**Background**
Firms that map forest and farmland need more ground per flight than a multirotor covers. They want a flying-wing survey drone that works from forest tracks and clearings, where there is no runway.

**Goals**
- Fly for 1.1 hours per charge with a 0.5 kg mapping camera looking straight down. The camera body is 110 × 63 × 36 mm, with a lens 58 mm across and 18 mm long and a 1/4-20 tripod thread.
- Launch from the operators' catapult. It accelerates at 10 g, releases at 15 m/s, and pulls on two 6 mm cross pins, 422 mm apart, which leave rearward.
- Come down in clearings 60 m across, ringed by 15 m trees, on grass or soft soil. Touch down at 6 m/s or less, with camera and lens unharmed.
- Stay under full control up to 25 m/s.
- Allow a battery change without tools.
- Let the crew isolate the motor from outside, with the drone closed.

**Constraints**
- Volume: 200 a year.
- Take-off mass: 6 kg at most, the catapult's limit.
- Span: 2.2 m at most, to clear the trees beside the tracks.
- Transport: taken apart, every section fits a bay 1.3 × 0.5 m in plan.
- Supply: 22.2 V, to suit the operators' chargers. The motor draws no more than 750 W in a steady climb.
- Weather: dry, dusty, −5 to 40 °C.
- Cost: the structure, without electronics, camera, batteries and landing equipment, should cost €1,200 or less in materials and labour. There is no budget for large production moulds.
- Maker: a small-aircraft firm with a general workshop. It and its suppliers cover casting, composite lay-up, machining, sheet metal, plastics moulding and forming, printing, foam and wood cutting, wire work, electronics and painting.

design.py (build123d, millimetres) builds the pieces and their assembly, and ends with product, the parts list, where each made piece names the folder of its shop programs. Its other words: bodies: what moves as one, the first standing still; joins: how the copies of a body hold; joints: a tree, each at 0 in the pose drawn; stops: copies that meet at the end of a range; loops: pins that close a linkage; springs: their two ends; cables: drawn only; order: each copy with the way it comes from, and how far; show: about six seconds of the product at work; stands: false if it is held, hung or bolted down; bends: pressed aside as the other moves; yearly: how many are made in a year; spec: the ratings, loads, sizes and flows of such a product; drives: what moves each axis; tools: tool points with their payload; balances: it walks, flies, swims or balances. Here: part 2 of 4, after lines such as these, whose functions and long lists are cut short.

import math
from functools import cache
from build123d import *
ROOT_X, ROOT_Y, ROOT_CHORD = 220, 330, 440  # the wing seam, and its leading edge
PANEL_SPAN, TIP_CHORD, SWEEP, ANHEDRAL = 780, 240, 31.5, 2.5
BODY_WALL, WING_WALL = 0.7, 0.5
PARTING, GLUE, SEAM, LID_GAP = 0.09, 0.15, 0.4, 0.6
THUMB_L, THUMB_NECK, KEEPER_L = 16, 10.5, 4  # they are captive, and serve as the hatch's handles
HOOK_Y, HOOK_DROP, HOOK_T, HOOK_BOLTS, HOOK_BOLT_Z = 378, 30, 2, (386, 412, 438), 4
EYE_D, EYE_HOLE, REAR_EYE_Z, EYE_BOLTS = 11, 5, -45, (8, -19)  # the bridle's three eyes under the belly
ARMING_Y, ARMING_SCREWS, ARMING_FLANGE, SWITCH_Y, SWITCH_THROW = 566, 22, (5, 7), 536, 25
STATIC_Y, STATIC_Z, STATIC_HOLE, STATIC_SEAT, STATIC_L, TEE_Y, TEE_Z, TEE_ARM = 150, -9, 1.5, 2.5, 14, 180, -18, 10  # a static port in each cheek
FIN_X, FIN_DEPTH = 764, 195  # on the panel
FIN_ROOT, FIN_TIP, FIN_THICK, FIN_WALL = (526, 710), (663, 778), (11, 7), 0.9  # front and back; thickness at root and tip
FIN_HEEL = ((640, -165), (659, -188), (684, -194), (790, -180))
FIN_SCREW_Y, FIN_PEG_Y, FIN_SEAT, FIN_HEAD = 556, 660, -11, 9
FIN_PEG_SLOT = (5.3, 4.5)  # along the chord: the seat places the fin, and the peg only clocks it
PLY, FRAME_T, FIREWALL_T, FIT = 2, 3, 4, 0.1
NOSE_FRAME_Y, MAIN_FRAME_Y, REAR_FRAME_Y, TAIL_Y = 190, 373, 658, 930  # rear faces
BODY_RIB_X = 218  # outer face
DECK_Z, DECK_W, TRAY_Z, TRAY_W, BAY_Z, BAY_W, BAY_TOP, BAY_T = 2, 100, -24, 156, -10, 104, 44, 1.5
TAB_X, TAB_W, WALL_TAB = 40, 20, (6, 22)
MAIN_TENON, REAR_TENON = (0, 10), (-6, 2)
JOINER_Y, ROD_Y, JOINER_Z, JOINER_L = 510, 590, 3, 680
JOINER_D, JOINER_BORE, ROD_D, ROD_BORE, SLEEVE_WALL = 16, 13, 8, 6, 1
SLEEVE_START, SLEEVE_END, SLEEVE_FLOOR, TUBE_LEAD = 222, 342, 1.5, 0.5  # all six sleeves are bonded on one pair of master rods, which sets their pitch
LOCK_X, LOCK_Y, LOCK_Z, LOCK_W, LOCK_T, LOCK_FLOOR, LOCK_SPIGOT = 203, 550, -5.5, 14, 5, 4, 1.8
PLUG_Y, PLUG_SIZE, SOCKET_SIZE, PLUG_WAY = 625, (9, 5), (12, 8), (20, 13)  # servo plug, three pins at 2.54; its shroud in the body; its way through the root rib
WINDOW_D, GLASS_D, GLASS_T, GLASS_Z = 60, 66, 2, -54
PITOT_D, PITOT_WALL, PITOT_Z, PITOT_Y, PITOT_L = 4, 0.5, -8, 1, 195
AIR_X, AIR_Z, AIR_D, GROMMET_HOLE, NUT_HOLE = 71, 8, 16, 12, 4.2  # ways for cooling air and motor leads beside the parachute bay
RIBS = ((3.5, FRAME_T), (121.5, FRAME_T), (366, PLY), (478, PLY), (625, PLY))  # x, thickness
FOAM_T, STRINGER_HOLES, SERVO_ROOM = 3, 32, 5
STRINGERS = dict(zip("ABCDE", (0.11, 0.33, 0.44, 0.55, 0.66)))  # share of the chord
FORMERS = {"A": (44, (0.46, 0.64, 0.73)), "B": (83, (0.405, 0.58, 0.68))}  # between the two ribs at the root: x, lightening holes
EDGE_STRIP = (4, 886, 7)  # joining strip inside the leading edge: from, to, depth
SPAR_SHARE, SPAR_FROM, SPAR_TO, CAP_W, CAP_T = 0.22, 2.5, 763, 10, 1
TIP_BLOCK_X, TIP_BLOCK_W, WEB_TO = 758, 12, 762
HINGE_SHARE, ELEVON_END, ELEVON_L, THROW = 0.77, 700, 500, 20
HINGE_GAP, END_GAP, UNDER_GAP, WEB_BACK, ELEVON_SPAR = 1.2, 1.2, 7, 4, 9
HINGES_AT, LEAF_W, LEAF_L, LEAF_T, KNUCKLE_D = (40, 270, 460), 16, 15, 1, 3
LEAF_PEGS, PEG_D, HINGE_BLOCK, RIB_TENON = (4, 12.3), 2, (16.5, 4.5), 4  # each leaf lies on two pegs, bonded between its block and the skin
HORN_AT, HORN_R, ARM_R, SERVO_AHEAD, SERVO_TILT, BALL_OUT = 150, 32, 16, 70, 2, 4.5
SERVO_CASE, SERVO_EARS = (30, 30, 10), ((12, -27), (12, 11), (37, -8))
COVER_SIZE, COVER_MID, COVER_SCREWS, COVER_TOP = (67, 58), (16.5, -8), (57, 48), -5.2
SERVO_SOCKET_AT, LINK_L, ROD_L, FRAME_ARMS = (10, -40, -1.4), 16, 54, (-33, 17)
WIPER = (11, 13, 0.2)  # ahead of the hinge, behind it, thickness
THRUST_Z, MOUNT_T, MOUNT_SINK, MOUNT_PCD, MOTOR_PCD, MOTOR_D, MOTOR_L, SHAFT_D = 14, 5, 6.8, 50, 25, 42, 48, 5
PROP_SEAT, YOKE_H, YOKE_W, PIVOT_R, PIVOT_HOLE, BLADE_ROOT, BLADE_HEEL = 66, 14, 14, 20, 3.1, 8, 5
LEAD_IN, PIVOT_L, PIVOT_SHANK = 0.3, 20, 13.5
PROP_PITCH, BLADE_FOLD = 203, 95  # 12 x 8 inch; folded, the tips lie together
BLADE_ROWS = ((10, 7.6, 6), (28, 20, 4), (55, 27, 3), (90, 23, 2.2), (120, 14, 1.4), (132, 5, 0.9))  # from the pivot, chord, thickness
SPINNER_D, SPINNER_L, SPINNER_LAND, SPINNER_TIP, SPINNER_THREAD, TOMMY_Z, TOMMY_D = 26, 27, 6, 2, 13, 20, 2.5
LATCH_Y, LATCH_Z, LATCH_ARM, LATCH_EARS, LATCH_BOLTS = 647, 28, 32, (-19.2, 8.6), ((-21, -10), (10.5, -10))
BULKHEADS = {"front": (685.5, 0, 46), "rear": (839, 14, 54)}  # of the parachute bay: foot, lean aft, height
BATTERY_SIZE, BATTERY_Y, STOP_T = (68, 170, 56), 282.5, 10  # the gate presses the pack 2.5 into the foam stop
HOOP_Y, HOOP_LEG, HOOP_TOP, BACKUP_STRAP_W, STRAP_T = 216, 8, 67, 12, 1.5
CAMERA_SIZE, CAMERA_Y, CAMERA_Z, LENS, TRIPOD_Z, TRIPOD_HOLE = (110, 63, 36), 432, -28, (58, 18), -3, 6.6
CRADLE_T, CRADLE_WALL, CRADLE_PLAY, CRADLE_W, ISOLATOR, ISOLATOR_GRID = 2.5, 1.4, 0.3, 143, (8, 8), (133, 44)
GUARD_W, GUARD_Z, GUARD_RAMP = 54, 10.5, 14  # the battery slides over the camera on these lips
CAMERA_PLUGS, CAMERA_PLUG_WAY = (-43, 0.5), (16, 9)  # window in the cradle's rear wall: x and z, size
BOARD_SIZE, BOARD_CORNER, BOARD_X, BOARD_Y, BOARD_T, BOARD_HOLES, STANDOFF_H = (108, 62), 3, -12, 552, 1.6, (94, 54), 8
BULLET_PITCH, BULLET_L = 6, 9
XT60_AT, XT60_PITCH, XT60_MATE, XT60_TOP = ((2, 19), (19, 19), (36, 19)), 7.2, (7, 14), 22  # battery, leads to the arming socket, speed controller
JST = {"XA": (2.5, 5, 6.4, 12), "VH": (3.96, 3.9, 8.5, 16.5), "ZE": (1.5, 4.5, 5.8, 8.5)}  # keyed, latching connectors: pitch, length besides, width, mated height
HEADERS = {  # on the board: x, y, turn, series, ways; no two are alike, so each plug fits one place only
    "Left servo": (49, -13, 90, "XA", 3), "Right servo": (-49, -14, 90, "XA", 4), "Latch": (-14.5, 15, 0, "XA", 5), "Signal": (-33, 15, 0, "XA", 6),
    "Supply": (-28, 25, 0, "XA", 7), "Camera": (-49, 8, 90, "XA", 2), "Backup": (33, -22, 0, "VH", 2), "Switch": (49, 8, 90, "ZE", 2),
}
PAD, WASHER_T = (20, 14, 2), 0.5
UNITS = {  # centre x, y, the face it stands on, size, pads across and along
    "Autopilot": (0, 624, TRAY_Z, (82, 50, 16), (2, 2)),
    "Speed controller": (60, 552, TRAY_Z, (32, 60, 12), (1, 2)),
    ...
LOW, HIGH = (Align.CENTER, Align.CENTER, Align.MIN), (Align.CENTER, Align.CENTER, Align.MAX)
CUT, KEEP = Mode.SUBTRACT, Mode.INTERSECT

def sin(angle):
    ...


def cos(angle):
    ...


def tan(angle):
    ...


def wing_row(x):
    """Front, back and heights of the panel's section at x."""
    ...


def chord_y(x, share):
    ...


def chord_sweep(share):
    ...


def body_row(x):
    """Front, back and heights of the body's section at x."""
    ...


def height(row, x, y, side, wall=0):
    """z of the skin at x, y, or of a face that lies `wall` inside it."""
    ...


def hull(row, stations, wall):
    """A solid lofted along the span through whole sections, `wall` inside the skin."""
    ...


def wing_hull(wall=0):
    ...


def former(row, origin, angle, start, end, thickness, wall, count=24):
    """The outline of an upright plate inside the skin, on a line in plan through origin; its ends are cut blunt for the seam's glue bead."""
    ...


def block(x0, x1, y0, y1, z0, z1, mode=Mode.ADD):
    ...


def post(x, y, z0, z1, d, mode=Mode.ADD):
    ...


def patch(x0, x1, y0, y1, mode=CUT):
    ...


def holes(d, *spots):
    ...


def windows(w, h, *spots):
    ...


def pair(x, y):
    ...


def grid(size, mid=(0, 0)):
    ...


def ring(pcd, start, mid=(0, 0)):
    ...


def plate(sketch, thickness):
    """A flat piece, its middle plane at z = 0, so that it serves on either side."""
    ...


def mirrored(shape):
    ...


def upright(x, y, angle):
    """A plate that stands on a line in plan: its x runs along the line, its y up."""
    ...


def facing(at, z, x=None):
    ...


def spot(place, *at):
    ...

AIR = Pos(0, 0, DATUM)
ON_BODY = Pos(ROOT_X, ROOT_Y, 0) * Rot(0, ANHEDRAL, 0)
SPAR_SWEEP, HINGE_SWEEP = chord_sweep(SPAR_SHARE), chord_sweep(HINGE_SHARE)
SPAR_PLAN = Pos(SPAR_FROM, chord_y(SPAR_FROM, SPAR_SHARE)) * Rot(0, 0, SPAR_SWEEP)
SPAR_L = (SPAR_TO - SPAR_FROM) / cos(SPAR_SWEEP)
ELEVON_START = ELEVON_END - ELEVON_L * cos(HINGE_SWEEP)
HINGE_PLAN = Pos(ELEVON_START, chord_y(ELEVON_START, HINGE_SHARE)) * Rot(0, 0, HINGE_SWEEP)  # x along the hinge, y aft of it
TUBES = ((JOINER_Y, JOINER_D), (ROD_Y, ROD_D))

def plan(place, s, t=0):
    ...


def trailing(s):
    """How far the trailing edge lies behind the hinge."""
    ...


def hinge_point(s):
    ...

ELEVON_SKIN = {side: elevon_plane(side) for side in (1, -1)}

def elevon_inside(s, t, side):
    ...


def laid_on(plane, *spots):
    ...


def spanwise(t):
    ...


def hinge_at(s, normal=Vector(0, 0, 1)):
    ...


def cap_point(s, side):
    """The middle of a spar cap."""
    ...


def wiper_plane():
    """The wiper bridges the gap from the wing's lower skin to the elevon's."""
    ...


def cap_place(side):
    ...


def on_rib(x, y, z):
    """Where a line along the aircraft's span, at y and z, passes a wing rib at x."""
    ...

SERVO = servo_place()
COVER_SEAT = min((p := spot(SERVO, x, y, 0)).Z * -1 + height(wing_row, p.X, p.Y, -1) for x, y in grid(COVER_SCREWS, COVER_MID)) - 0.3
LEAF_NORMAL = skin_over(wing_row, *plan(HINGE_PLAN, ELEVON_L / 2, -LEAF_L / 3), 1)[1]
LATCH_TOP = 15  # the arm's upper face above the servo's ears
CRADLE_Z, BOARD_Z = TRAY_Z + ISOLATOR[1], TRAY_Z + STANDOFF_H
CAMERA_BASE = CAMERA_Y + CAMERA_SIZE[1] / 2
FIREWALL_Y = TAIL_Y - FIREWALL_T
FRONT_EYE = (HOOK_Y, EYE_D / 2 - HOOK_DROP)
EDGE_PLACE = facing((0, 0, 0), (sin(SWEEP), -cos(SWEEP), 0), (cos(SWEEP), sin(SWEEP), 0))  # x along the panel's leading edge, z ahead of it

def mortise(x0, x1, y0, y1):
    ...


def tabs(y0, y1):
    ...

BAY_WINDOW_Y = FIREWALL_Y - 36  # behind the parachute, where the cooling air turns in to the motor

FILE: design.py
def bulkhead_place(end):
    """x across the bay, y up the bulkhead from the floor."""
    y, lean, _ = BULKHEADS[end]
    return Pos(0, y, BAY_Z + BAY_T / 2 * sin(lean)) * Rot(90 - lean, 0, 0)


def make_bay_floor():
    with BuildSketch() as floor:
        patch(-BAY_W / 2, BAY_W / 2, REAR_FRAME_Y, FIREWALL_Y, Mode.ADD)
        tabs(REAR_FRAME_Y - FRAME_T, TAIL_Y)
        windows(38, 62, *pair(24, BAY_WINDOW_Y - 6))
        windows(50, 14, (0, REAR_FRAME_Y + 14))
    return plate(floor.sketch, BAY_T)


def make_bay_wall():
    with BuildSketch() as wall:
        patch(REAR_FRAME_Y, FIREWALL_Y, BAY_Z - BAY_T, BAY_TOP, Mode.ADD)
        chamfer(wall.vertices().group_by(Axis.Y)[-1], 8)
        patch(REAR_FRAME_Y - FRAME_T, TAIL_Y, *WALL_TAB, Mode.ADD)
        windows(56, 38, (BAY_WINDOW_Y, (BAY_Z + BAY_TOP) / 2 - 1))
        for end, (_, lean, high) in BULKHEADS.items():
            with Locations(tuple(spot(bulkhead_place(end), 0, high / 2))[1:]):
                Rectangle(BAY_T + 2 * FIT, TAB_W + 2 * FIT, rotation=-lean, mode=CUT)
    return plate(wall.sketch, BAY_T)


def bulkhead(end):
    high = BULKHEADS[end][2]
    with BuildSketch() as wall:
        patch(-BAY_W / 2, BAY_W / 2, 0, high, Mode.ADD)
        patch(-BAY_W / 2 - BAY_T, BAY_W / 2 + BAY_T, (high - TAB_W) / 2, (high + TAB_W) / 2, Mode.ADD)
    return plate(wall.sketch, BAY_T)


def make_front_bulkhead():
    return bulkhead("front")


def make_rear_bulkhead():
    return bulkhead("rear")


def make_body_rib():
    x = BODY_RIB_X - FRAME_T / 2
    with BuildSketch() as rib:
        add(former(body_row, (x, 0), 90, ROOT_Y + 4, ROOT_Y + ROOT_CHORD - 35, FRAME_T, BODY_WALL + GLUE))
        mortise(MAIN_FRAME_Y - FRAME_T, MAIN_FRAME_Y, *MAIN_TENON)
        mortise(REAR_FRAME_Y - FRAME_T, REAR_FRAME_Y, *REAR_TENON)
        for y, d in TUBES:
            holes(d + 2 * SLEEVE_WALL + 2 * FIT, (y, JOINER_Z))
        mortise(LOCK_Y - LOCK_W / 2 - LOCK_SPIGOT, LOCK_Y + LOCK_W / 2 + LOCK_SPIGOT, LOCK_Z - LOCK_SPIGOT, LOCK_Z + LOCK_T + LOCK_SPIGOT)
        mortise(PLUG_Y - SOCKET_SIZE[0] / 2, PLUG_Y + SOCKET_SIZE[0] / 2, -SOCKET_SIZE[1] / 2, SOCKET_SIZE[1] / 2)
        holes(3.4, *[(y, HOOK_BOLT_Z) for y in HOOK_BOLTS])
        windows(34, 26, (473, 7))
    return plate(rib.sketch, FRAME_T)


def make_hook_doubler():
    with BuildSketch() as doubler:
        with Locations((HOOK_BOLTS[1], HOOK_BOLT_Z)):
            RectangleRounded(HOOK_BOLTS[2] - HOOK_BOLTS[0] + 20, 18, 5)
        holes(3.4, *[(y, HOOK_BOLT_Z) for y in HOOK_BOLTS])
    return plate(doubler.sketch, FRAME_T)


def make_launch_hook():
    """The catapult's pin pulls in its throat and leaves it aft. The eye for one front leg of the bridle lies ahead of the throat, out of the pin's way."""
    y, end, top, low = HOOK_Y, HOOK_BOLTS[2] + 5, HOOK_BOLT_Z + 5, HOOK_BOLT_Z - 4
    with BuildSketch() as hook:
        Polygon((y, top), (y, -HOOK_DROP), (y + 20, -HOOK_DROP), (y + 20, -HOOK_DROP + 5), (y + 10, -HOOK_DROP + 6), (y + 10, -10),
                (HOOK_BOLTS[1] - 6, low), (end, low), (end, top), align=None)
        fillet([v for v in hook.vertices() if (v.X, v.Y) != (y, -HOOK_DROP)], 2)
        with Locations(FRONT_EYE):
            Circle(EYE_D / 2)
        holes(3.4, *[(y, HOOK_BOLT_Z) for y in HOOK_BOLTS])
        holes(EYE_HOLE, FRONT_EYE)
    return plate(hook.sketch, HOOK_T)


def make_bridle_eye():
    x, z = EYE_BOLTS
    with BuildSketch() as eye:
        with Locations((0, z)):
            SlotCenterToCenter(2 * x, EYE_D)
        half = [(x + 3, z), (5, z - 14), (5, REAR_EYE_Z)]
        Polygon(*[(-u, v) for u, v in half], *half[::-1], align=None)
        with Locations((0, REAR_EYE_Z)):
            Circle(EYE_D / 2)
        holes(3.4, *pair(x, z))
        holes(EYE_HOLE, (0, REAR_EYE_Z))
    return plate(eye.sketch, HOOK_T)


def make_battery_stop():
    with BuildSketch() as stop:
        RectangleRounded(BATTERY_SIZE[0] - 4, 34, 4)
    return plate(stop.sketch, STOP_T)


def make_mounting_pad():
    with BuildSketch() as pad:
        RectangleRounded(*PAD[:2], 2)
    return plate(pad.sketch, PAD[2])


def make_pitot_tube():
    return tube(PITOT_D, PITOT_D - 2 * PITOT_WALL, PITOT_L)


def make_static_tube():
    return tube(PITOT_D, PITOT_D - 2 * PITOT_WALL, STATIC_L)


def make_camera_cradle():
    """A tub: the camera stands on its floor round the lens, between its walls, and the tripod screw holds it in when the aircraft lands on its back."""
    width, depth = (size + 2 * CRADLE_PLAY for size in CAMERA_SIZE[:2])
    middle, floor, rim = CAMERA_BASE - depth / 2, CAMERA_Z - CRADLE_WALL, CRADLE_Z + CRADLE_T
    front = middle - depth / 2
    with BuildPart() as cradle:
        with BuildSketch(Plane.XY.offset(floor)):
            with Locations((0, middle)):
                RectangleRounded(width + 2 * CRADLE_WALL, depth + 2 * CRADLE_WALL, 6 + CRADLE_WALL)
        extrude(amount=GUARD_Z - floor)
        with BuildSketch(Plane.YZ):  # the side walls rise to the rear wall and brace it
            Polygon((front - CRADLE_T, rim), (CAMERA_Y, rim), (CAMERA_BASE - 8, GUARD_Z), (front - CRADLE_T, GUARD_Z), align=None)
        extrude(amount=CRADLE_W / 2, both=True, mode=CUT)
        with BuildSketch(Plane.XZ.offset(-CAMERA_BASE)):
            with Locations(CAMERA_PLUGS):
                RectangleRounded(*CAMERA_PLUG_WAY, 3)
        extrude(amount=CRADLE_T, both=True, mode=CUT)
        with BuildSketch(Plane.XY.offset(CRADLE_Z)):
            with Locations((0, CAMERA_Y)):
                RectangleRounded(CRADLE_W, ISOLATOR_GRID[1] + 12, 5)
            holes(3.4, *grid(ISOLATOR_GRID, (0, CAMERA_Y)))
        extrude(amount=CRADLE_T)
        block(-GUARD_W / 2, GUARD_W / 2, front - CRADLE_WALL, front, floor, GUARD_Z)
        block(-GUARD_W / 2, GUARD_W / 2, CAMERA_BASE, CAMERA_BASE + CRADLE_T, floor, GUARD_Z)
        with BuildSketch(*[Plane.YZ.offset(s * (GUARD_W - CRADLE_T) / 2) for s in (-1, 1)]):
            Polygon((front - CRADLE_WALL, GUARD_Z), (front - CRADLE_WALL - GUARD_RAMP, DECK_Z - 1), (front - CRADLE_WALL, rim), align=None)
        extrude(amount=CRADLE_T / 2, both=True)
        with BuildSketch(Plane.XY.offset(CAMERA_Z)):
            with Locations((0, middle)):
                RectangleRounded(width, depth, 6)
        extrude(amount=GUARD_Z - CAMERA_Z, mode=CUT)
        post(0, CAMERA_Y, floor, CAMERA_Z, LENS[0] + 1.5, CUT)
        with Locations(facing((0, CAMERA_BASE, TRIPOD_Z), (0, 1, 0))):
            Cylinder(TRIPOD_HOLE / 2, 6, mode=CUT)  # 1/4-20 UNC tripod screw
    return cradle.part


def make_power_board():
    with BuildPart() as board:
        with BuildSketch():
            RectangleRounded(*BOARD_SIZE, BOARD_CORNER)
            holes(3.2, *grid(BOARD_HOLES))
            for (x, y), d in zip(XT60_AT, (4.5, 3, 4.5)):
                holes(d, *[(x + s * XT60_PITCH / 2, y) for s in (-1, 1)])
            x, y, _, series, _ = HEADERS["Backup"]
            holes(1.7, *[(x + s * JST[series][0] / 2, y) for s in (-1, 1)])
        extrude(amount=BOARD_T)
    return board.part


# ---- Wing
def elevon_notch(side):
    front = -HINGE_GAP / 2 if side > 0 else -WEB_BACK
    face = Face(Wire.make_polygon([(-END_GAP, front), (ELEVON_L + END_GAP, front), (ELEVON_L + END_GAP, 120), (-END_GAP, 120)]))
    return HINGE_PLAN * face.fillet_2d(1.5, face.vertices())


def cover_outline(grow, z=0):
    with BuildSketch(Plane.XY.offset(z)) as outline:
        with Locations(COVER_MID):
            RectangleRounded(COVER_SIZE[0] + 2 * grow, COVER_SIZE[1] + 2 * grow, 5 + grow)
    return outline.sketch


def cover_opening():
    return Pos(*tuple(spot(SERVO, 0, 0, COVER_TOP - 2))[:2]) * Rot(0, 0, HINGE_SWEEP) * cover_outline(SEAM)


def skin_holes(side):
    return [(FIN_X, FIN_SCREW_Y, 8.5)] + [(FIN_X, FIN_PEG_Y, FIN_PEG_SLOT[0] + 2 * FIT)] * (side < 0)


@cache
def wing_skin(side):
    with BuildPart() as sheet:
        add(wing_hull())
        block(-10, PANEL_SPAN + 5, -20, 800, side * PARTING, side * 50, KEEP)
        split(bisect_by=Plane(ON_BODY.inverse() * Plane.YZ.offset(ROOT_X + SEAM).location), keep=Keep.TOP)
        add(wing_hull(WING_WALL), mode=CUT)
        extrude(elevon_notch(side), 50, both=True, mode=CUT)
        for x, y, d in skin_holes(side):
            post(x, y, -50, 50, d, CUT)
        if side < 0:
            extrude(cover_opening(), 30, both=True, mode=CUT)
    return sheet.part


def make_left_upper_skin():
    return wing_skin(1)


def make_left_lower_skin():
    return wing_skin(-1)


def make_right_upper_skin():
    return mirrored(wing_skin(1))


def make_right_lower_skin():
    return mirrored(wing_skin(-1))


def edge_core(wall):
    """The room `wall` inside the panel's skin, in the frame of its leading edge."""
    return EDGE_PLACE.inverse() * hull(wing_row, [-15, PANEL_SPAN + 15], wall)


@cache
def make_left_edge_strip():
    """Both skins are bonded on it, over a lap of about 10 each."""
    with BuildPart() as strip:
        add(edge_core(WING_WALL + FIT))
        block(*EDGE_STRIP[:2], -30, 30, -EDGE_STRIP[2], 5, KEEP)
        add(edge_core(2 * WING_WALL + FIT), mode=CUT)
    return strip.part


def make_right_edge_strip():
    return mirrored(make_left_edge_strip())


def rib_round(x, share):
    """The middle and the size of a lightening hole."""
    y = chord_y(x, share)
    top, bottom = (height(wing_row, x, y, side) for side in (1, -1))
    return (y, (top + bottom) / 2), round(min(top - bottom - 11, 35 if x < SLEEVE_END - ROOT_X else 18))


RIB_ROUNDS = ((0.11, 0.76), (0.11, 0.36, 0.54, 0.63, 0.71), *[(0.06, 0.165, 0.275, 0.385, 0.495, 0.605)] * 3)


def crossing(x, t, share, width):
    """Where a spar or stringer of this width passes through a rib."""
    slant = width / 2 / cos(chord_sweep(share)) + FIT
    return chord_y(x - t / 2, share) - slant, chord_y(x + t / 2, share) + slant


def rib_ways(x, t, rounds):
    """Notches for the spar caps, lightening holes and the sleeves' holes; it gives the middle height of the spar."""
    top, bottom = (cap_point((x - SPAR_FROM) / cos(SPAR_SWEEP), side).Z for side in (1, -1))
    patch(*crossing(x, t, SPAR_SHARE, CAP_W), top - CAP_T / 2 - 2 * FIT, 50)
    patch(*crossing(x, t, SPAR_SHARE, CAP_W), bottom + CAP_T / 2 + 2 * FIT, -50)
    for share in rounds:
        middle, d = rib_round(x, share)
        holes(d, middle)
    if x < SLEEVE_END - ROOT_X:
        for y, d in TUBES:
            holes(d + 2 * SLEEVE_WALL + 3 * FIT, on_rib(x, y, JOINER_Z))
    return (top + bottom) / 2


def wing_rib(number):
    x, t = RIBS[number]
    behind_strip = chord_y(x + t / 2, 0) + EDGE_STRIP[2] / cos(SWEEP) + FIT
    ahead_of_web = chord_y(x - t / 2, HINGE_SHARE) - (WEB_BACK + PLY) / cos(HINGE_SWEEP) - FIT
    with BuildSketch() as rib:
        add(former(wing_row, (x, 0), 90, behind_strip, chord_y(x, 0.92) if x < ELEVON_START else ahead_of_web, t, WING_WALL + GLUE))
        middle = rib_ways(x, t, RIB_ROUNDS[number])
        patch(*crossing(x, t, SPAR_SHARE, PLY), middle + FIT, -50)  # halved over the spar web
        if x > SLEEVE_END - ROOT_X:
            for share in STRINGERS.values():
                patch(*crossing(x, t, share, FOAM_T), rib_round(x, share)[0][1] - FIT, 50)  # and under the stringers
        if number == 0:
            for y, z, w, h in ((LOCK_Y, LOCK_Z + LOCK_T / 2, LOCK_W, LOCK_T), (PLUG_Y, 0, *PLUG_WAY)):
                with Locations(on_rib(x, y, z)):
                    Rectangle(w + 2 * FIT, h + 3 * FIT, mode=CUT)
    return plate(rib.sketch, t)


def root_former(letter):
    x, rounds = FORMERS[letter]
    with BuildSketch() as rib:
        add(former(wing_row, (x, 0), 90, crossing(x, FOAM_T, SPAR_SHARE, PLY)[1], chord_y(x, 0.92), FOAM_T, WING_WALL + GLUE))
        rib_ways(x, FOAM_T, rounds)
    return plate(rib.sketch, FOAM_T)


def make_root_former_a():
    return root_former("A")


def make_root_former_b():
    return root_former("B")


def stringer_place(letter):
    return upright(0, chord_y(0, STRINGERS[letter]), chord_sweep(STRINGERS[letter]))


def stringer(letter):
    """From the sleeve rib to the tip block. Two of them bridge the servo."""
    share = STRINGERS[letter]
    sweep = chord_sweep(share)
    start, end = RIBS[1][0] + RIBS[1][1] / 2 + 1.3, TIP_BLOCK_X - 1
    bridged = letter in "CD"
    with BuildSketch() as web:
        add(former(wing_row, (0, chord_y(0, share)), sweep, start / cos(sweep), end / cos(sweep), FOAM_T, WING_WALL + GLUE, 4))
        for x, t in RIBS[2:]:
            half = (t / cos(sweep) + FOAM_T * tan(sweep)) / 2 + FIT
            patch(x / cos(sweep) - half, x / cos(sweep) + half, rib_round(x, share)[0][1] + FIT, -50)
        if bridged:
            patch(RIBS[2][0] / cos(sweep), RIBS[3][0] / cos(sweep), SERVO_ROOM, -50)
        stations = [start, *(x for x, _ in RIBS[2:]), end]
        for a, b in zip(stations, stations[1:]):
            count = 0 if bridged and a == RIBS[2][0] else round((b - a) / STRINGER_HOLES)
            for x in (a + (b - a) * (k + 0.5) / count for k in range(count)):
                top, bottom = (height(wing_row, x, chord_y(x, share), side) for side in (1, -1))
                holes(round(min(top - bottom - 11, 24)), (x / cos(sweep), (top + bottom) / 2))
    return plate(web.sketch, FOAM_T)


def make_stringer_a():
    return stringer("A")


def make_stringer_b():
    return stringer("B")


def make_stringer_c():
    return stringer("C")


def make_stringer_d():
    return stringer("D")


def make_stringer_e():
    return stringer("E")


def make_root_rib():
    return wing_rib(0)


def make_sleeve_rib():
    return wing_rib(1)


def make_inner_rib():
    return wing_rib(2)


def make_middle_rib():
    return wing_rib(3)


def make_outer_rib():
    return wing_rib(4)


def make_spar_web():
    edge = lambda s, side: cap_point(s, side).Z - side * (CAP_T / 2 + FIT)
    middle = lambda s: (edge(s, 1) + edge(s, -1)) / 2
    ribs = [((x - SPAR_FROM) / cos(SPAR_SWEEP), (t / cos(SPAR_SWEEP) + PLY * tan(SPAR_SWEEP)) / 2 + FIT) for x, t in RIBS]
    with BuildSketch() as web:
        Polygon((0, edge(0, -1)), (SPAR_L, edge(SPAR_L, -1)), (SPAR_L, edge(SPAR_L, 1)), (0, edge(0, 1)), align=None)
        for s, half in ribs:
            patch(s - half, s + half, middle(s) - FIT, 50)
        for s in range(170, int(SPAR_L) - 20, 42):
            if all(abs(s - at) > 22 for at, _ in ribs):
                holes(round(edge(s, 1) - edge(s, -1) - 14), (s, middle(s)))
    return plate(web.sketch, PLY)


def make_rear_web():
    origin = plan(HINGE_PLAN, 0, -WEB_BACK - PLY / 2)
    start, end = ((x - origin[0]) / cos(HINGE_SWEEP) for x in (RIBS[1][0] + RIBS[1][1] / 2 + 0.5, WEB_TO))
    with BuildSketch() as web:
        add(former(wing_row, origin, HINGE_SWEEP, start, end, PLY, WING_WALL + GLUE, 4))
        for s in HINGES_AT:
            patch(s - LEAF_W / 2 - 0.5, s + LEAF_W / 2 + 0.5, hinge_point(s).Z + 0.7, 30)
    return plate(web.sketch, PLY)


CLOSING_AT = (-END_GAP - 0.3 - PLY / 2, ELEVON_L + END_GAP + 0.3 + PLY / 2)


def closing_rib(s):
    return plate(former(wing_row, plan(HINGE_PLAN, s), HINGE_SWEEP + 90, -WEB_BACK, trailing(s) - 14, PLY, WING_WALL + GLUE, 8), PLY)


def make_inner_closing_rib():
    return closing_rib(CLOSING_AT[0])


def make_outer_closing_rib():
    return closing_rib(CLOSING_AT[1])


@cache
def make_left_tip_block():
    end, mid = TIP_BLOCK_X + TIP_BLOCK_W, TIP_BLOCK_X + TIP_BLOCK_W / 2
    web_end = WEB_TO, chord_y(WEB_TO, HINGE_SHARE) - (WEB_BACK + PLY / 2) / cos(HINGE_SWEEP)
    with BuildPart() as pocket:
        extrude(upright(mid, 0, 90) * former(wing_row, (mid, 0), 90, chord_y(end, 0) + 6, chord_y(TIP_BLOCK_X, 0.86), TIP_BLOCK_W, WING_WALL + GLUE + 1.2), TIP_BLOCK_W, both=True)
        for y, half in ((chord_y(SPAR_TO, SPAR_SHARE) - 1, 8), (FIN_SCREW_Y, 6), (FIN_PEG_Y - 6, 10), ((FIN_SCREW_Y + FIN_PEG_Y) / 2, 0.6)):
            block(TIP_BLOCK_X - 10, end + 10, y - half, y + half, -30, 30, CUT)
    with BuildPart() as tip:
        add(wing_hull(WING_WALL + GLUE))
        block(TIP_BLOCK_X, end, 400, chord_y(TIP_BLOCK_X, 0.92), -30, 30, KEEP)
        add(pocket.part, mode=CUT)
        post(FIN_X, FIN_SCREW_Y, FIN_SEAT, 0, 8)  # the fin's seat
        post(FIN_X, FIN_SCREW_Y, FIN_HEAD, 30, 8, CUT)
        post(FIN_X, FIN_SCREW_Y, -30, 30, 4.5, CUT)
        with BuildSketch(Plane.XY.offset(2)):
            with Locations((FIN_X, FIN_PEG_Y)):
                SlotOverall(*FIN_PEG_SLOT, rotation=90)
        extrude(amount=-30, mode=CUT)
        for place, length, width in ((SPAR_PLAN * Pos(SPAR_L, 0), 30, PLY), (Pos(*web_end) * Rot(0, 0, HINGE_SWEEP), 30, PLY)):  # sockets for both webs
            with Locations(place * Pos(FIT - length / 2, 0)):
                Box(length, width + 2 * FIT, 60, mode=CUT)
        for side in (1, -1):  # and for the spar caps
            with Locations(cap_place(side) * Pos(SPAR_L / 2 + 2 * FIT - 15, 0, side * (2 - CAP_T / 2 - FIT))):
                Box(30, CAP_W + 2 * FIT, 4, mode=CUT)
    return tip.part


def make_right_tip_block():
    return mirrored(make_left_tip_block())


def fin_section(z, wall=0):
    f = -z / FIN_DEPTH
    front, back = (a + (b - a) * f for a, b in zip(FIN_ROOT, FIN_TIP))
    half = (FIN_THICK[0] + (FIN_THICK[1] - FIN_THICK[0]) * f) / 2
    shape = [(0, 0), (0.02, 0.4), (0.1, 0.8), (0.3, 1), (0.55, 0.85), (0.8, 0.48), (1, 0.12)]  # share of the chord, of the thickness
    if wall:
        shape = [(0.04, 0.55), *shape[2:-1]]
    lines = [[Vector(s * (half * t - wall), front + (back - front) * u, z) for u, t in shape] for s in (1, -1)]
    ends = [Edge.make_line(lines[0][k], lines[1][k]) for k in ((0, -1) if wall else (-1,))]
    return Face(Wire([*(Edge.make_spline(line, parameters=[math.sqrt(u) for u, _ in shape]) for line in lines), *ends]))


def make_fin():
    root = [(y, min(height(wing_row, FIN_X + s * FIN_THICK[0] / 2, y, -1) for s in (-1, 1)) - GLUE) for y in range(FIN_ROOT[0] - 6, FIN_ROOT[1] + 1, 19)]
    with BuildPart() as room:
        loft([fin_section(2, FIN_WALL), fin_section(-FIN_DEPTH + 22, FIN_WALL)], ruled=True)
        block(-10, 10, 500, FIN_SCREW_Y + 7, -20, 5, CUT)
        block(-10, 10, FIN_PEG_Y - 6, 800, -14, 5, CUT)
    with BuildPart() as fin:
        loft([fin_section(0), fin_section(-FIN_DEPTH)], ruled=True)
        with BuildSketch(Plane.YZ):
            with BuildLine():
                Spline(*root)
                Polyline(root[-1], (FIN_HEEL[3][0], root[-1][1]), FIN_HEEL[3], FIN_HEEL[2])
                ThreePointArc(*FIN_HEEL[2::-1])
                Polyline(FIN_HEEL[0], (root[0][0], FIN_HEEL[0][1]), root[0])
            make_face()
        extrude(amount=10, both=True, mode=KEEP)
        add(room.part, mode=CUT)
        post(0, FIN_PEG_Y, -10, 1, 4)
        post(0, FIN_SCREW_Y, FIN_SEAT, 0, 8.4, CUT)
        post(0, FIN_SCREW_Y, FIN_SEAT - 8, 0, 5, CUT)  # for an M4 insert
    return fin.part


def make_lock_tab():
    neck = (ON_BODY * Pos(RIBS[0][0] + FRAME_T / 2, 0, 0)).position.X + FIT - LOCK_X
    with BuildSketch() as tab:
        half = [(-7, LOCK_W / 2 - 2), (-4, LOCK_W / 2), (neck, LOCK_W / 2), (neck, LOCK_W / 2 + 6), (neck + 6, LOCK_W / 2 + 6)]
        Polygon(*[(x, -y) for x, y in half], *half[::-1], align=None)
        Circle(2, mode=CUT)  # M4
    return plate(tab.sketch, LOCK_T)


@cache
def make_left_servo_frame():
    with BuildPart() as frame:
        extrude(cover_outline(6, COVER_TOP - 5), 6.2)
        for s in (-1, 1):  # a wall on each side, and its two arms to the rib
            x = COVER_MID[0] + s * (COVER_SIZE[0] / 2 + 4)
            block(x, x + s * 2, FRAME_ARMS[0] - 1, FRAME_ARMS[1] + 1, COVER_TOP - 5, COVER_TOP + 6)
            for y in FRAME_ARMS:
                block(x, x + s * 50, y - 1, y + 1, COVER_TOP - 5, COVER_TOP + 6)
        for (x, t), s in ((RIBS[2], 1), (RIBS[3], -1)):
            split(bisect_by=Plane(SERVO.inverse() * facing((x + s * (t / 2 + FIT), 0, 0), (s, 0, 0))), keep=Keep.TOP)
        extrude(cover_outline(SEAM + 0.1, COVER_TOP - 5), 5, mode=CUT)
        extrude(cover_outline(-2, COVER_TOP - 5), 10, mode=CUT)
        for x, y in grid(COVER_SCREWS, COVER_MID):
            post(x, y, COVER_TOP, COVER_TOP + 6, 8)
            post(x, y, COVER_TOP, COVER_TOP + 6, 1.7, CUT)
        add(SERVO.inverse() * wing_hull(WING_WALL + GLUE), mode=KEEP)
    return frame.part


def make_right_servo_frame():
    return mirrored(make_left_servo_frame())


@cache
def make_left_servo_cover():
    with BuildPart() as cover:
        extrude(cover_outline(0, COVER_TOP - 5), 5)
        add(SERVO.inverse() * wing_hull(), mode=KEEP)
        for x, y in grid(COVER_SCREWS, COVER_MID):
            post(x, y, COVER_SEAT, COVER_TOP - 0.5, 6)
            post(x, y, COVER_SEAT, COVER_TOP, 2.5, CUT)
        for x, y in SERVO_EARS:
            post(x, y, COVER_TOP - 0.5, -1, 6)
            post(x, y, -6.1, -1, 1.7, CUT)
        with BuildSketch():
            SlotOverall(32, 3.6, rotation=90)  # for the servo's arm
        extrude(amount=-12, mode=CUT)
    return cover.part


def make_right_servo_cover():
    return mirrored(make_left_servo_cover())


# ---- Elevon
def elevon_skin(side, front):
    corners = [(0, front), (ELEVON_L, front), (ELEVON_L, trailing(ELEVON_L)), (0, trailing(0))]
    if side < 0:  # slot for the horn
        a, b = HORN_AT - PLY / 2 - SEAM, HORN_AT + PLY / 2 + SEAM
        corners[1:1] = [(a, front), (a, 32), (b, 32), (b, front)]
    with BuildSketch() as outline:
        Polygon(*laid_on(ELEVON_SKIN[side], *corners), align=None)
    return plate(outline.sketch, WING_WALL)


def make_elevon_upper_skin():
    return elevon_skin(1, HINGE_GAP / 2)


def make_elevon_lower_skin():
    return elevon_skin(-1, UNDER_GAP)


def make_wiper():
    ahead, behind, thickness = WIPER
    with BuildSketch() as outline:
        Polygon(*laid_on(wiper_plane(), (0, -ahead), (ELEVON_L, -ahead), (ELEVON_L, behind), (HORN_AT + 2, behind), (HORN_AT + 2, -1), (HORN_AT - 2, -1), (HORN_AT - 2, behind), (0, behind)), align=None)
    return plate(outline.sketch, thickness)


ELEVON_BACK = ELEVON_SPAR + PLY / 2
ELEVON_RIBS_AT = (PLY / 2 + 0.3, ELEVON_L - PLY / 2 - 0.3)
ELEVON_BAYS = dict(zip("ABCD", (75, 230, 320, 410)))  # ribs between the end ribs and the horn


def tenon(s):
    """The heights between which a rib or the horn passes through the elevon's spar."""
    middle = sum(elevon_inside(s, ELEVON_BACK, side) for side in (1, -1)) / 2
    return middle - RIB_TENON / 2, middle + RIB_TENON / 2


def hinge_block(out, normal, web):
    """It stands against the face `web` behind the hinge line, and its pegs pass through the leaf."""
    seat = KNUCKLE_D / 2 - LEAF_T - FIT / 2
    with BuildPart() as part:
        block(-LEAF_W / 2, LEAF_W / 2, 0, out * HINGE_BLOCK[0], seat - HINGE_BLOCK[1], seat)
        split(bisect_by=Plane(hinge_at(0, normal).inverse() * spanwise(web + out * FIT / 2)), keep=Keep.TOP if out < 0 else Keep.BOTTOM)
        for x, y in pair(LEAF_PEGS[0], out * LEAF_PEGS[1]):
            post(x, y, seat, seat + LEAF_T, PEG_D)
    return part.part


def make_wing_hinge_block():
    return hinge_block(-1, LEAF_NORMAL, -WEB_BACK - PLY)


def make_elevon_hinge_block():
    return hinge_block(1, ELEVON_SKIN[1].z_dir, ELEVON_BACK)

def make_elevon_spar():
    with BuildSketch() as spar:
        Polygon(*[(s, elevon_inside(s, ELEVON_BACK, side)) for s, side in ((0.3, -1), (ELEVON_L - 0.3, -1), (ELEVON_L - 0.3, 1), (0.3, 1))], align=None)
        for s in HINGES_AT:
            patch(s - LEAF_W / 2 - 0.5, s + LEAF_W / 2 + 0.5, elevon_inside(s, ELEVON_BACK, 1) - LEAF_T - 0.3, 30)
        for s in (*ELEVON_RIBS_AT, *ELEVON_BAYS.values(), HORN_AT):
            mortise(s - PLY / 2, s + PLY / 2, *tenon(s))
    return plate(spar.sketch, PLY)


def elevon_wedge(s):
    end = trailing(s) - 12
    return [(t, elevon_inside(s, t, side)) for t, side in ((end, -1), (end, 1), (ELEVON_BACK, 1), (ELEVON_BACK, -1))]


def elevon_rib(s):
    with BuildSketch() as rib:
        Polygon(*elevon_wedge(s), align=None)
        patch(ELEVON_BACK - PLY, ELEVON_BACK + 1, *tenon(s), Mode.ADD)
    return plate(rib.sketch, PLY)


def make_elevon_inner_rib():
    return elevon_rib(ELEVON_RIBS_AT[0])


def make_elevon_outer_rib():
    return elevon_rib(ELEVON_RIBS_AT[1])


def make_elevon_rib_a():
    return elevon_rib(ELEVON_BAYS["A"])


def make_elevon_rib_b():
    return elevon_rib(ELEVON_BAYS["B"])


def make_elevon_rib_c():
    return elevon_rib(ELEVON_BAYS["C"])


def make_elevon_rib_d():
    return elevon_rib(ELEVON_BAYS["D"])


def make_horn():
    axis = hinge_point(HORN_AT).Z
    wedge = [(t, z - axis) for t, z in elevon_wedge(HORN_AT)]
    with BuildSketch() as horn:
        Polygon(*wedge, (ELEVON_BACK, wedge[3][1] - 1), (-3, 1.8 - HORN_R), (2, -2.8 - HORN_R), (30, elevon_inside(HORN_AT, 30, -1) - axis), align=None)
        patch(ELEVON_BACK - PLY, ELEVON_BACK + 1, *[z - axis for z in tenon(HORN_AT)], Mode.ADD)
        with Locations((0, -HORN_R)):
            Circle(3.6)
        holes(2.1, (0, -HORN_R))
    return plate(horn.sketch, PLY)


# ---- Propeller drive
def make_motor_mount():
    with BuildPart() as mount:
        with BuildSketch() as outline:
            Circle(MOTOR_D / 2 - 2)
            for turn in (45, 135):
                SlotCenterToCenter(MOUNT_PCD, 11, rotation=turn)
            fillet([v for v in outline.vertices() if abs(math.hypot(v.X, v.Y) - MOTOR_D / 2 + 2) < 0.01 and abs(v.Y) > 1], 3)
            holes(10, (0, 0))
            holes(3.4, *ring(MOUNT_PCD, 45))
        extrude(amount=MOUNT_T)
        with Locations(*[facing((x, y, 0), (0, 0, -1)) for x, y in ring(MOTOR_PCD, 0)]):
            CounterSinkHole(1.7, MOUNT_SINK / 2, counter_sink_angle=90)
    return mount.part


FORK_FLOOR, FORK_W = PIVOT_R - BLADE_HEEL - 0.1, BLADE_ROOT + 0.2


def make_yoke():
    with BuildPart() as yoke:
        with BuildSketch(Plane.XZ):
            with Locations((0, YOKE_H / 2)):
                SlotCenterToCenter(2 * PIVOT_R, YOKE_H)
            holes(PIVOT_HOLE, *pair(PIVOT_R, YOKE_H / 2))
        extrude(amount=YOKE_W / 2, both=True)
        for s in (-1, 1):
            block(s * FORK_FLOOR, s * 40, -FORK_W / 2, FORK_W / 2, -1, YOKE_H + 1, CUT)
        post(0, 0, 0, YOKE_H, SHAFT_D, CUT)  # H7
        chamfer(yoke.edges().filter_by(GeomType.CIRCLE).group_by(Axis.Z)[0], LEAD_IN)
        with Locations(facing((0, 0, YOKE_H / 2), (0, 1, 0))):
            Cylinder(1.5, YOKE_W, align=LOW, mode=CUT)  # M3 set screw
    return yoke.part


def make_spinner():
    r = SPINNER_D / 2
    with BuildPart() as spinner:
        with BuildSketch(Plane.XZ):
            with BuildLine():
                Polyline((SPINNER_TIP, SPINNER_L), (0, SPINNER_L), (0, 0), (r, 0), (r, SPINNER_LAND))
                TangentArc((r, SPINNER_LAND), (SPINNER_TIP, SPINNER_L), tangent=(0, 1))
            make_face()
        revolve(axis=Axis.Z)
        post(0, 0, 0, SPINNER_THREAD, SHAFT_D, CUT)  # M5
        chamfer(spinner.edges().group_by(Axis.Z)[0].sort_by(SortBy.RADIUS)[0], LEAD_IN)
        post(0, 0, 0, SPINNER_THREAD + 2, 4.2, CUT)
        with Locations(facing((0, 0, TOMMY_Z), (1, 0, 0))):
            Cylinder(TOMMY_D / 2, SPINNER_D, mode=CUT)  # for a tommy bar
    return spinner.part


# ---- Bought parts
def tube(d, bore, length, floor=0):
    with BuildPart() as part:
        post(0, 0, 0, length, d)
        post(0, 0, 0, length - floor, bore, CUT)
    return part.part


def joiner(d, bore):
    with BuildPart() as part:
        post(0, 0, 0, JOINER_L, d)
        chamfer(part.edges().filter_by(GeomType.CIRCLE), TUBE_LEAD)
        post(0, 0, 0, JOINER_L, bore, CUT)
    return part.part


def sleeve(d, length, floor=0):
    """For a joiner of diameter d, with a lead-in at each open end."""
    with BuildPart() as part:
        add(tube(d + 2 * SLEEVE_WALL, d + FIT, length, floor))
        chamfer([e for e in part.edges().filter_by(GeomType.CIRCLE) if e.radius < (d + SLEEVE_WALL) / 2 and (not floor or e.arc_center.Z < 1)], TUBE_LEAD)
    return part.part


def hexagon(flats, z0, z1, mode=Mode.ADD):
    extrude(Pos(0, 0, z0) * Face(Wire.make_polygon([(flats / 2 / cos(30) * cos(60 * k), flats / 2 / cos(30) * sin(60 * k)) for k in range(6)])), z1 - z0, dir=(0, 0, 1), mode=mode)


@cache
def cap_screw(d, length):
    head, key = {2: (3.8, 1.5), 3: (5.5, 2.5), 4: (7, 3)}[d]
    with BuildPart() as screw:
        post(0, 0, -length, 0, d)
        post(0, 0, 0, d, head)
        chamfer(screw.edges().group_by(Axis.Z)[-1], d / 12)
        hexagon(key, 0.45 * d, d, CUT)
    return screw.part


@cache
def button_screw(length):
    with BuildPart() as screw:
        with BuildSketch(Plane.XZ):
            with BuildLine():
                Polyline((1.3, 1.65), (0, 1.65), (0, -length), (1.5, -length), (1.5, 0), (2.85, 0), (2.85, 0.25))
                RadiusArc((2.85, 0.25), (1.3, 1.65), -3)
            make_face()
        revolve(axis=Axis.Z)
        hexagon(2, 0.6, 1.65, CUT)
    return screw.part


def countersunk_screw(length):
    with BuildPart() as screw:
        post(0, 0, -length, -1, 3)
        Cone(1.5, 3.36, 1.86, align=HIGH)
        hexagon(2, -1.3, 0, CUT)
    return screw.part


@cache
def tapping_screw(d, length):
    with BuildPart() as screw:
        post(0, 0, 0.8 * d - length, 0, d)
        with Locations((0, 0, -length)):
            Cone(0.09 * d, d / 2, 0.8 * d, align=LOW)
        post(0, 0, 0, 0.83 * d, 1.9 * d)
        fillet(screw.edges().group_by(Axis.Z)[-1], 0.33 * d)
        with Locations((0, 0, 0.83 * d)):
            for turn in (0, 90):
                Box(d, 0.2 * d, 0.45 * d, rotation=(0, 0, turn), align=HIGH, mode=CUT)
    return screw.part


def set_screw(d, length):
    with BuildPart() as screw:
        post(0, 0, -length, 0, d)
        hexagon(d / 2, -d / 2, 0, CUT)
    return screw.part


@cache
def lock_nut(d):
    flats, top = {2: (4, 2.2), 3: (5.5, 4)}[d]
    with BuildPart() as nut:
        hexagon(flats, 0, 0.8 * d)
        post(0, 0, 0, top, 0.94 * flats)
        post(0, 0, 0, top, d, CUT)
    return nut.part


def make_rod_nut():
    with BuildPart() as nut:
        hexagon(4, 0, 1.6)
        post(0, 0, 0, 1.6, 2, CUT)
    return nut.part


def insert(d, length):
    with BuildPart() as bush:
        post(0, 0, -length, 0, d + 1)
        post(0, 0, -length, 0, d, CUT)
    return bush.part


def pin(d, z0, z1):
    with BuildPart() as rod:
        post(0, 0, z0, z1, d)
        chamfer(rod.edges().filter_by(GeomType.CIRCLE), d / 10)
    return rod.part


def press_nut(plate_thickness):
    with BuildPart() as nut:
        post(0, 0, 0, 0.8, 9)
        post(0, 0, 0.2 - plate_thickness, 0, NUT_HOLE + 0.08)  # its knurl stands 0.2 higher and bites into the plywood
        post(0, 0, -plate_thickness, 1, 3, CUT)
    return nut.part


def grommet(plate_thickness):
    with BuildPart() as ring_part:
        post(0, 0, 0, 2, GROMMET_HOLE + 4)
        fillet(ring_part.edges(), 0.8)
        with Locations((0, 0, -plate_thickness)):
            Cone(GROMMET_HOLE / 2 - 0.5, GROMMET_HOLE / 2 + 0.7, 2, align=HIGH)  # retaining lip
        post(0, 0, -plate_thickness, 0, GROMMET_HOLE)
        post(0, 0, -plate_thickness - 2, 2, 8, CUT)
    return ring_part.part


def make_standoff():
    with BuildPart() as standoff:
        Cylinder(0.59 * 5.5, STANDOFF_H, align=LOW)
        chamfer(standoff.edges().filter_by(GeomType.CIRCLE), 0.08 * 5.5)
        with BuildSketch():
            RegularPolygon(5.5 / 2, 6, major_radius=False, rotation=30)
        extrude(amount=STANDOFF_H, mode=KEEP)
        post(0, 0, 0, STANDOFF_H, 3, CUT)
    return standoff.part


def make_isolator():
    with BuildPart() as isolator:
        post(0, 0, 0, ISOLATOR[1], ISOLATOR[0])
        post(0, 0, -7, ISOLATOR[1] + 7, 3)
    return isolator.part


def make_washer():
    return tube(7, 3.2, WASHER_T)


def make_gate_screw():
    with BuildPart() as screw:
        post(0, 0, 5, 7.5, 12)
        chamfer(screw.edges().filter_by(GeomType.CIRCLE), 0.3)
        post(0, 0, 0, 5, 6)
        post(0, 0, -8, 0, 3)
    return screw.part


def make_thumb_screw():
    with BuildPart() as screw:
        post(0, 0, -THUMB_L, -THUMB_NECK, 3)
        post(0, 0, -THUMB_NECK, 0, 2.2)
        post(0, 0, 0, 6, 6)
        with BuildSketch(Plane.XZ):
            Polygon((-1.5, 5), (1.5, 5), (1.5, 10), (3.5, 11), (3.5, 14), (-3.5, 14), (-3.5, 11), (-1.5, 10), align=None)
        extrude(amount=1.2, both=True)
    return screw.part


def make_camera_screw():
    with BuildPart() as screw:
        post(0, 0, -6.5, 0, 6.35)
        post(0, 0, 0, 3.5, 13)
        block(-7, 7, -0.9, 0.9, 1.8, 4, CUT)
    return screw.part


def make_spar_cap():
    with BuildPart() as cap:
        Box(SPAR_L, CAP_W, CAP_T)
    return cap.part


def keyed_nose(grow, mode=Mode.ADD):
    """The wing plug's nose, with the key along the middle of one broad face."""
    y, z = PLUG_SIZE[0] / 2 + grow, PLUG_SIZE[1] / 2 + grow
    block(-8, 0, -y, y, -z, z, mode)
    block(-8, 0, -0.6 - grow, 0.6 + grow, 0, z + 0.6, mode)


def make_wing_socket():
    with BuildPart() as socket:
        block(-15, -0.5, -SOCKET_SIZE[0] / 2, SOCKET_SIZE[0] / 2, -SOCKET_SIZE[1] / 2, SOCKET_SIZE[1] / 2)
        keyed_nose(0, CUT)
    return socket.part


def make_wing_plug():
    with BuildPart() as plug:
        block(-0.5, 12, -SOCKET_SIZE[0] / 2, SOCKET_SIZE[0] / 2, -SOCKET_SIZE[1] / 2, SOCKET_SIZE[1] / 2)
        keyed_nose(0.02)
        block(1, 8, -2, 2, 0, SOCKET_SIZE[1] / 2 + 1.2)  # the thumb piece of its latch
    return plug.part


def make_static_tee():
    with BuildPart() as tee:
        Cylinder(PITOT_D / 2, 2 * TEE_ARM, rotation=(0, 90, 0))
        Cylinder(PITOT_D / 2, NOSE_FRAME_Y + 6 - TEE_Y, rotation=(-90, 0, 0), align=LOW)
        Box(6, 6, 6)
        Cylinder(1, 2 * TEE_ARM, rotation=(0, 90, 0), mode=CUT)
        Cylinder(1, NOSE_FRAME_Y + 6 - TEE_Y, rotation=(-90, 0, 0), align=LOW, mode=CUT)
    return tee.part


def make_master_switch():
    with BuildPart() as switch:
        block(-6.6, 6.6, -3.95, 3.95, -9.7, 0)
        post(0, 0, 0, 9, 6)
        post(0, 0, 4.5, 9, 4.4, CUT)
        for x in (-4.7, 0):
            block(x - 0.4, x + 0.4, -1, 1, -13.9, -9.7)
    return switch.part


def make_switch_lever():
    with BuildPart() as lever:
        Sphere(2.16)
        Cone(1, 1.5, 11, align=LOW)
        with Locations((0, 0, 11)):
            Sphere(1.55)
    return lever.part


def make_switch_nut():
    with BuildPart() as nut:
        hexagon(8, 0, 2)
        post(0, 0, 0, 2, 6, CUT)
    return nut.part


def connector(name):
    """A header with its plug latched in."""
    series, ways = HEADERS[name][3:]
    pitch, besides, width, high = JST[series]
    length = pitch * (ways - 1) + besides
    with BuildPart() as mated:
        block(-length / 2, length / 2, -width / 2, width / 2, 0, 0.7 * high)
        block(0.6 - length / 2, length / 2 - 0.6, 1 - width / 2, width / 2 - 0.6, 0, high)
        block(-1.5, 1.5, -width / 2, 0, 0, high - 0.5)  # latch
    return mated.part


def make_servo_socket():
    with BuildPart() as socket:
        block(-15, -0.5, -PLUG_SIZE[0] / 2, PLUG_SIZE[0] / 2, -PLUG_SIZE[1] / 2, PLUG_SIZE[1] / 2)
        for y in (-2.54, 0, 2.54):
            block(-7, 0, y - 0.5, y + 0.5, -0.5, 0.5, CUT)
    return socket.part


def make_servo_plug():
    blade = 1.04
    with BuildPart() as plug:
        block(0.5, 14, -PLUG_SIZE[0] / 2, PLUG_SIZE[0] / 2, -PLUG_SIZE[1] / 2, PLUG_SIZE[1] / 2)
        for y in (-2.54, 0, 2.54):
            block(-6, 1, y - blade / 2, y + blade / 2, -blade / 2, blade / 2)
    return plug.part


def hinge_leaf(out):
    """One leaf of a pinned hinge: the axis is x, the leaf runs toward y times `out`."""
    with BuildPart() as leaf:
        Cylinder(KNUCKLE_D / 2, LEAF_W, rotation=(0, 90, 0))
        block(-LEAF_W / 2, LEAF_W / 2, 0, out * LEAF_L, KNUCKLE_D / 2 - LEAF_T, KNUCKLE_D / 2)
        for x, y in pair(LEAF_PEGS[0], out * LEAF_PEGS[1]):
            post(x, y, 0, KNUCKLE_D, PEG_D + 2 * FIT, CUT)
        if out < 0:
            block(-3.1, 3.1, -2.2, 2.2, -2, 2, CUT)
            Cylinder(0.5, LEAF_W - 1, rotation=(0, 90, 0))
        else:
            for s in (-1, 1):
                block(s * 3, s * LEAF_W, -2.2, 2.2, -2, 2, CUT)
            Cylinder(0.54, LEAF_W, rotation=(0, 90, 0), mode=CUT)
    return leaf.part


def make_wing_servo():
    length, width, thick = SERVO_CASE
    with BuildPart() as case:
        block(3, 3 + length, 7 - width, 7, -thick / 2, thick / 2)
        fillet(case.edges().filter_by(Axis.X), 1)
        with BuildSketch():
            for x, y in SERVO_EARS:
                with Locations((x, y)):
                    RectangleRounded(9 if x > length else 6.5, 6.5 if x > length else 9, 2)
            holes(2.4, *SERVO_EARS)
        extrude(amount=1, both=True)
        with Locations(facing((2, 0, 0), (1, 0, 0))):
            Cylinder(4.5, 2, align=LOW)
            Cylinder(2.55, 8, align=LOW, mode=CUT)
    return case.part


def make_servo_arm():
    with BuildPart() as arm:
        with BuildSketch(Plane.YZ):
            Circle(4)
            Polygon((-3.5, 0), (-2.4, -ARM_R), (2.4, -ARM_R), (3.5, 0), align=None)
            with Locations((0, -ARM_R)):
                Circle(2.5)
            holes(2.1, (0, -ARM_R))
        extrude(amount=PLY / 2, both=True)
        with Locations(facing((0, 0, 0), (1, 0, 0))):
            post(0, 0, 0, 9.9, 5)  # 25-tooth spline
            post(0, 0, -2.4, 0, 4.5)
    return arm.part


def make_link_ball():
    with BuildPart() as ball:
        Sphere(2.4)
        block(-3, 3, -3, 3, -2, 2, KEEP)
        post(0, 0, PLY / 2 - BALL_OUT, -1.8, 3.2)
        post(0, 0, -5, 3, 2.1, CUT)
    return ball.part


def make_ball_link():
    with BuildPart() as link:
        Cylinder(3.5, 3, rotation=(0, 90, 0))
        block(-1.5, 1.5, -1.6, 1.6, 0, 7)
        post(0, 0, 6, LINK_L, 4.2)
        Sphere(2.44, mode=CUT)
        post(0, 0, 6.5, LINK_L, 2, CUT)
    return link.part


def make_latch_servo():
    with BuildPart() as case:
        block(-16.7, 6.1, -6.1, 6.1, -15.9, 6.8)
        fillet(case.edges().filter_by(Axis.Z), 0.6)
        block(-21.45, 10.85, -6.1, 6.1, 0, 2.5)
        post(0, 0, 6, 10.8, 11.6)
        post(-6.6, 0, 6, 10.8, 5.6)
        post(0, 0, 6, 11, 4.9, CUT)
        for x in LATCH_EARS:
            post(x, 0, 0, 3, 2.1, CUT)
    return case.part


def make_latch_arm():
    with BuildPart() as arm:
        with BuildSketch(Plane.XY.offset(LATCH_TOP - 2)):
            Circle(3.8)
            Polygon((3.4, 0), (2, LATCH_ARM - 2), (-2, LATCH_ARM - 2), (-3.4, 0), align=None)
            with Locations((0, LATCH_ARM - 2)):
                Circle(2)
        extrude(amount=2)
        post(0, 0, 6.1, LATCH_TOP, 4.8)
        post(0, 0, LATCH_TOP, LATCH_TOP + 1, 3.6)
    return arm.part


def make_motor_base():
    with BuildPart() as base:
        post(0, 0, 0, 7, MOTOR_D)
        chamfer(base.edges().group_by(Axis.Z)[0], 1)
        post(0, 0, 0, MOTOR_L - 6, 13)  # bearing tube
        post(0, 0, 0, MOTOR_L, SHAFT_D + 0.05, CUT)
        for x, y in ring(MOTOR_PCD, 0):
            post(x, y, 0, 6.5, 3, CUT)
        for x, y in ring(MOTOR_PCD + 2, 45):
            post(x, y, 0, 7, 7, CUT)
    return base.part


def make_motor_windings():
    with BuildPart() as stator:
        post(0, 0, 9, MOTOR_L - 7, MOTOR_D - 7)
        post(0, 0, 0, MOTOR_L, 13, CUT)
        with PolarLocations(14, 12):
            Box(9, 1.4, 3 * MOTOR_L, mode=CUT)
    return stator.part


SHAFT_THREAD = (PROP_SEAT + YOKE_H - 1, PROP_SEAT + YOKE_H + 10)


def make_motor_bell():
    with BuildPart() as bell:
        post(0, 0, 7.5, MOTOR_L, MOTOR_D)
        chamfer(bell.edges().group_by(Axis.Z)[-1], 2)
        post(0, 0, 0, MOTOR_L - 4, MOTOR_D - 6.4, CUT)
        with PolarLocations(12, 6):
            Cylinder(3.8, 3 * MOTOR_L, mode=CUT)
        post(0, 0, MOTOR_L - 1, PROP_SEAT, 11)
        post(0, 0, 1, SHAFT_THREAD[0], SHAFT_D - 0.02)
        post(0, 0, *SHAFT_THREAD, SHAFT_D)
        block(-3, 3, 2, 3, PROP_SEAT + 3, PROP_SEAT + YOKE_H - 3, CUT)  # flat for the set screw
    return bell.part


def make_blade():
    with BuildPart() as blade:
        with BuildSketch():
            Circle(BLADE_HEEL)
            Polygon((0, -BLADE_HEEL), (12, 12 * tan(BLADE_FOLD - 90) - BLADE_HEEL), (12, BLADE_HEEL), (-BLADE_HEEL, BLADE_HEEL), (-BLADE_HEEL, 0), align=None)  # the square corner is the stop
            Circle(1.55, mode=CUT)
        extrude(amount=BLADE_ROOT / 2, both=True)
        for x, chord, thick in BLADE_ROWS:
            with BuildSketch(Plane.YZ.offset(x)):
                Ellipse(chord / 2, thick / 2, rotation=90 - math.degrees(math.atan(PROP_PITCH / (2 * math.pi * (x + PIVOT_R)))))
        loft()
    return blade.part


def pack(size, radius):
    with BuildPart() as part:
        Box(*size, align=LOW)
        fillet(part.edges(), radius)
    return part.part


def unit(name, *ports):
    """A boxed unit, with sockets (x, y, length, width) sunk in its top."""
    size = UNITS[name][3]
    with BuildPart() as case:
        Box(*size, align=LOW)
        fillet(case.edges().filter_by(Axis.Z), 3)
        chamfer(case.edges().group_by(Axis.Z)[-1], 0.8)
        for x, y, length, width in ports:
            block(x - length / 2, x + length / 2, y - width / 2, y + width / 2, size[2] - 3, size[2], CUT)
    return case.part


BULLETS = [facing((k * BULLET_PITCH, UNITS["Speed controller"][3][1] / 2, 5), (0, 1, 0)) for k in (0, -1, 1)]


def make_speed_controller():
    width, length, thick = UNITS["Speed controller"][3]
    with BuildPart() as controller:
        add(unit("Speed controller"))
        with Locations((0, 0, thick)):
            with GridLocations(4, 1, 7, 1):
                Box(2, length - 16, 3, align=HIGH, mode=CUT)  # cooling fins
        with Locations(*BULLETS):
            Cylinder(1.75, 7.5, align=HIGH, mode=CUT)
    return controller.part


BARBS = [facing((x, -UNITS["Airspeed sensor"][3][1] / 2, 3), (0, -1, 0)) for x in (5, -5)]  # total and static pressure
BARB_L = 7


def make_airspeed_sensor():
    with BuildPart() as sensor:
        add(unit("Airspeed sensor", (-5, 0, 4, 7)))
        with Locations(*BARBS):
            Cylinder(1.7, BARB_L, align=LOW)
            Cylinder(0.8, BARB_L, align=LOW, mode=CUT)
    return sensor.part


def make_camera():
    with BuildPart() as camera:
        Box(*CAMERA_SIZE, align=LOW)
        fillet(camera.edges().filter_by(Axis.Z), 6)
        post(0, 0, -LENS[1], 0, LENS[0])
        post(0, 0, -LENS[1], 2 - LENS[1], LENS[0] - 16, CUT)
        block(-48, 22, -23, 23, CAMERA_SIZE[2] - 0.6, CAMERA_SIZE[2], CUT)  # screen
        with Locations(facing((0, CAMERA_SIZE[1] / 2, TRIPOD_Z - CAMERA_Z), (0, 1, 0))):
            Cylinder(6.35 / 2, 7, align=HIGH, mode=CUT)  # 1/4-20 UNC
    return camera.part


def strap(width, z0, z1, band_width):
    with BuildPart() as loop:
        with BuildSketch(Plane.XZ):
            with Locations((0, (z0 + z1) / 2)):
                RectangleRounded(width + 2 * STRAP_T, z1 - z0 + 2 * STRAP_T, STRAP_T)
                Rectangle(width, z1 - z0, mode=CUT)
        extrude(amount=band_width / 2, both=True)
    return loop.part


def make_backup_strap():
    size = UNITS["Backup pack"][3]
    return strap(size[0], TRAY_Z - PLY, TRAY_Z + PAD[2] + size[2], BACKUP_STRAP_W)


def xt60(z0, z1, grow, mode=Mode.ADD):
    """The XT60 section, chamfered at the minus pole."""
    a, b = 7.8 + grow, 4.1 + grow
    extrude(Pos(0, 0, z0) * Face(Wire.make_polygon([(a, -b), (a, b), (2.5 - a, b), (-a, b - 2.5), (-a, 2.5 - b), (2.5 - a, -b)])), z1 - z0, dir=(0, 0, 1), mode=mode)


def xt60_half(z0, z1, shrouded):
    """A connector's body, with the shroud or the nose by which it mates."""
    xt60(z0, z1, 0)
    xt60(*XT60_MATE, 0 if shrouded else -0.77)
    if shrouded:
        xt60(*XT60_MATE, -0.8, CUT)


def power_socket(shrouded):
    with BuildPart() as socket:
        xt60_half(0, XT60_MATE[0], shrouded)
        for s in (-1, 1):
            post(s * XT60_PITCH / 2, 0, -BOARD_T - 1.5, 0, 4.3)
    return socket.part


def power_plug(shrouded, loop=False):
    with BuildPart() as plug:
        xt60_half(XT60_MATE[1], XT60_TOP, shrouded)
        if loop:
            block(-7, 7, -1.5, 1.5, XT60_TOP, XT60_TOP + 14)  # grip, with an eye for the streamer
            block(-4, 4, -2, 2, XT60_TOP + 7, XT60_TOP + 11, CUT)
    return plug.part


def make_arming_socket():
    with BuildPart() as socket:
        xt60_half(0, XT60_MATE[0], False)
        with BuildSketch(Plane.XY.offset(ARMING_FLANGE[0])):
            RectangleRounded(ARMING_SCREWS + 6, 12, 3)
            holes(2.4, *pair(ARMING_SCREWS / 2, 0))
        extrude(amount=ARMING_FLANGE[1] - ARMING_FLANGE[0])
    return socket.part


def make_motor_plug():
    with BuildPart() as plug:
        post(0, 0, -7, 0, 3.54)
        post(0, 0, 0, BULLET_L, 5)
    return plug.part


def make_window_glass():
    with BuildPart() as glass:
        post(0, 0, 0, GLASS_T, GLASS_D)
    return glass.part


def unit_place(name):
    x, y, z = UNITS[name][:3]
    return AIR * Pos(x, y, z + PAD[2])


PADS = [(name, AIR * Pos(x + (i - (nx - 1) / 2) * size[0] * 0.6, y + (j - (ny - 1) / 2) * size[1] * 0.55, z + PAD[2] / 2))
        for name, (x, y, z, size, (nx, ny)) in UNITS.items() for i in range(nx) for j in range(ny)]
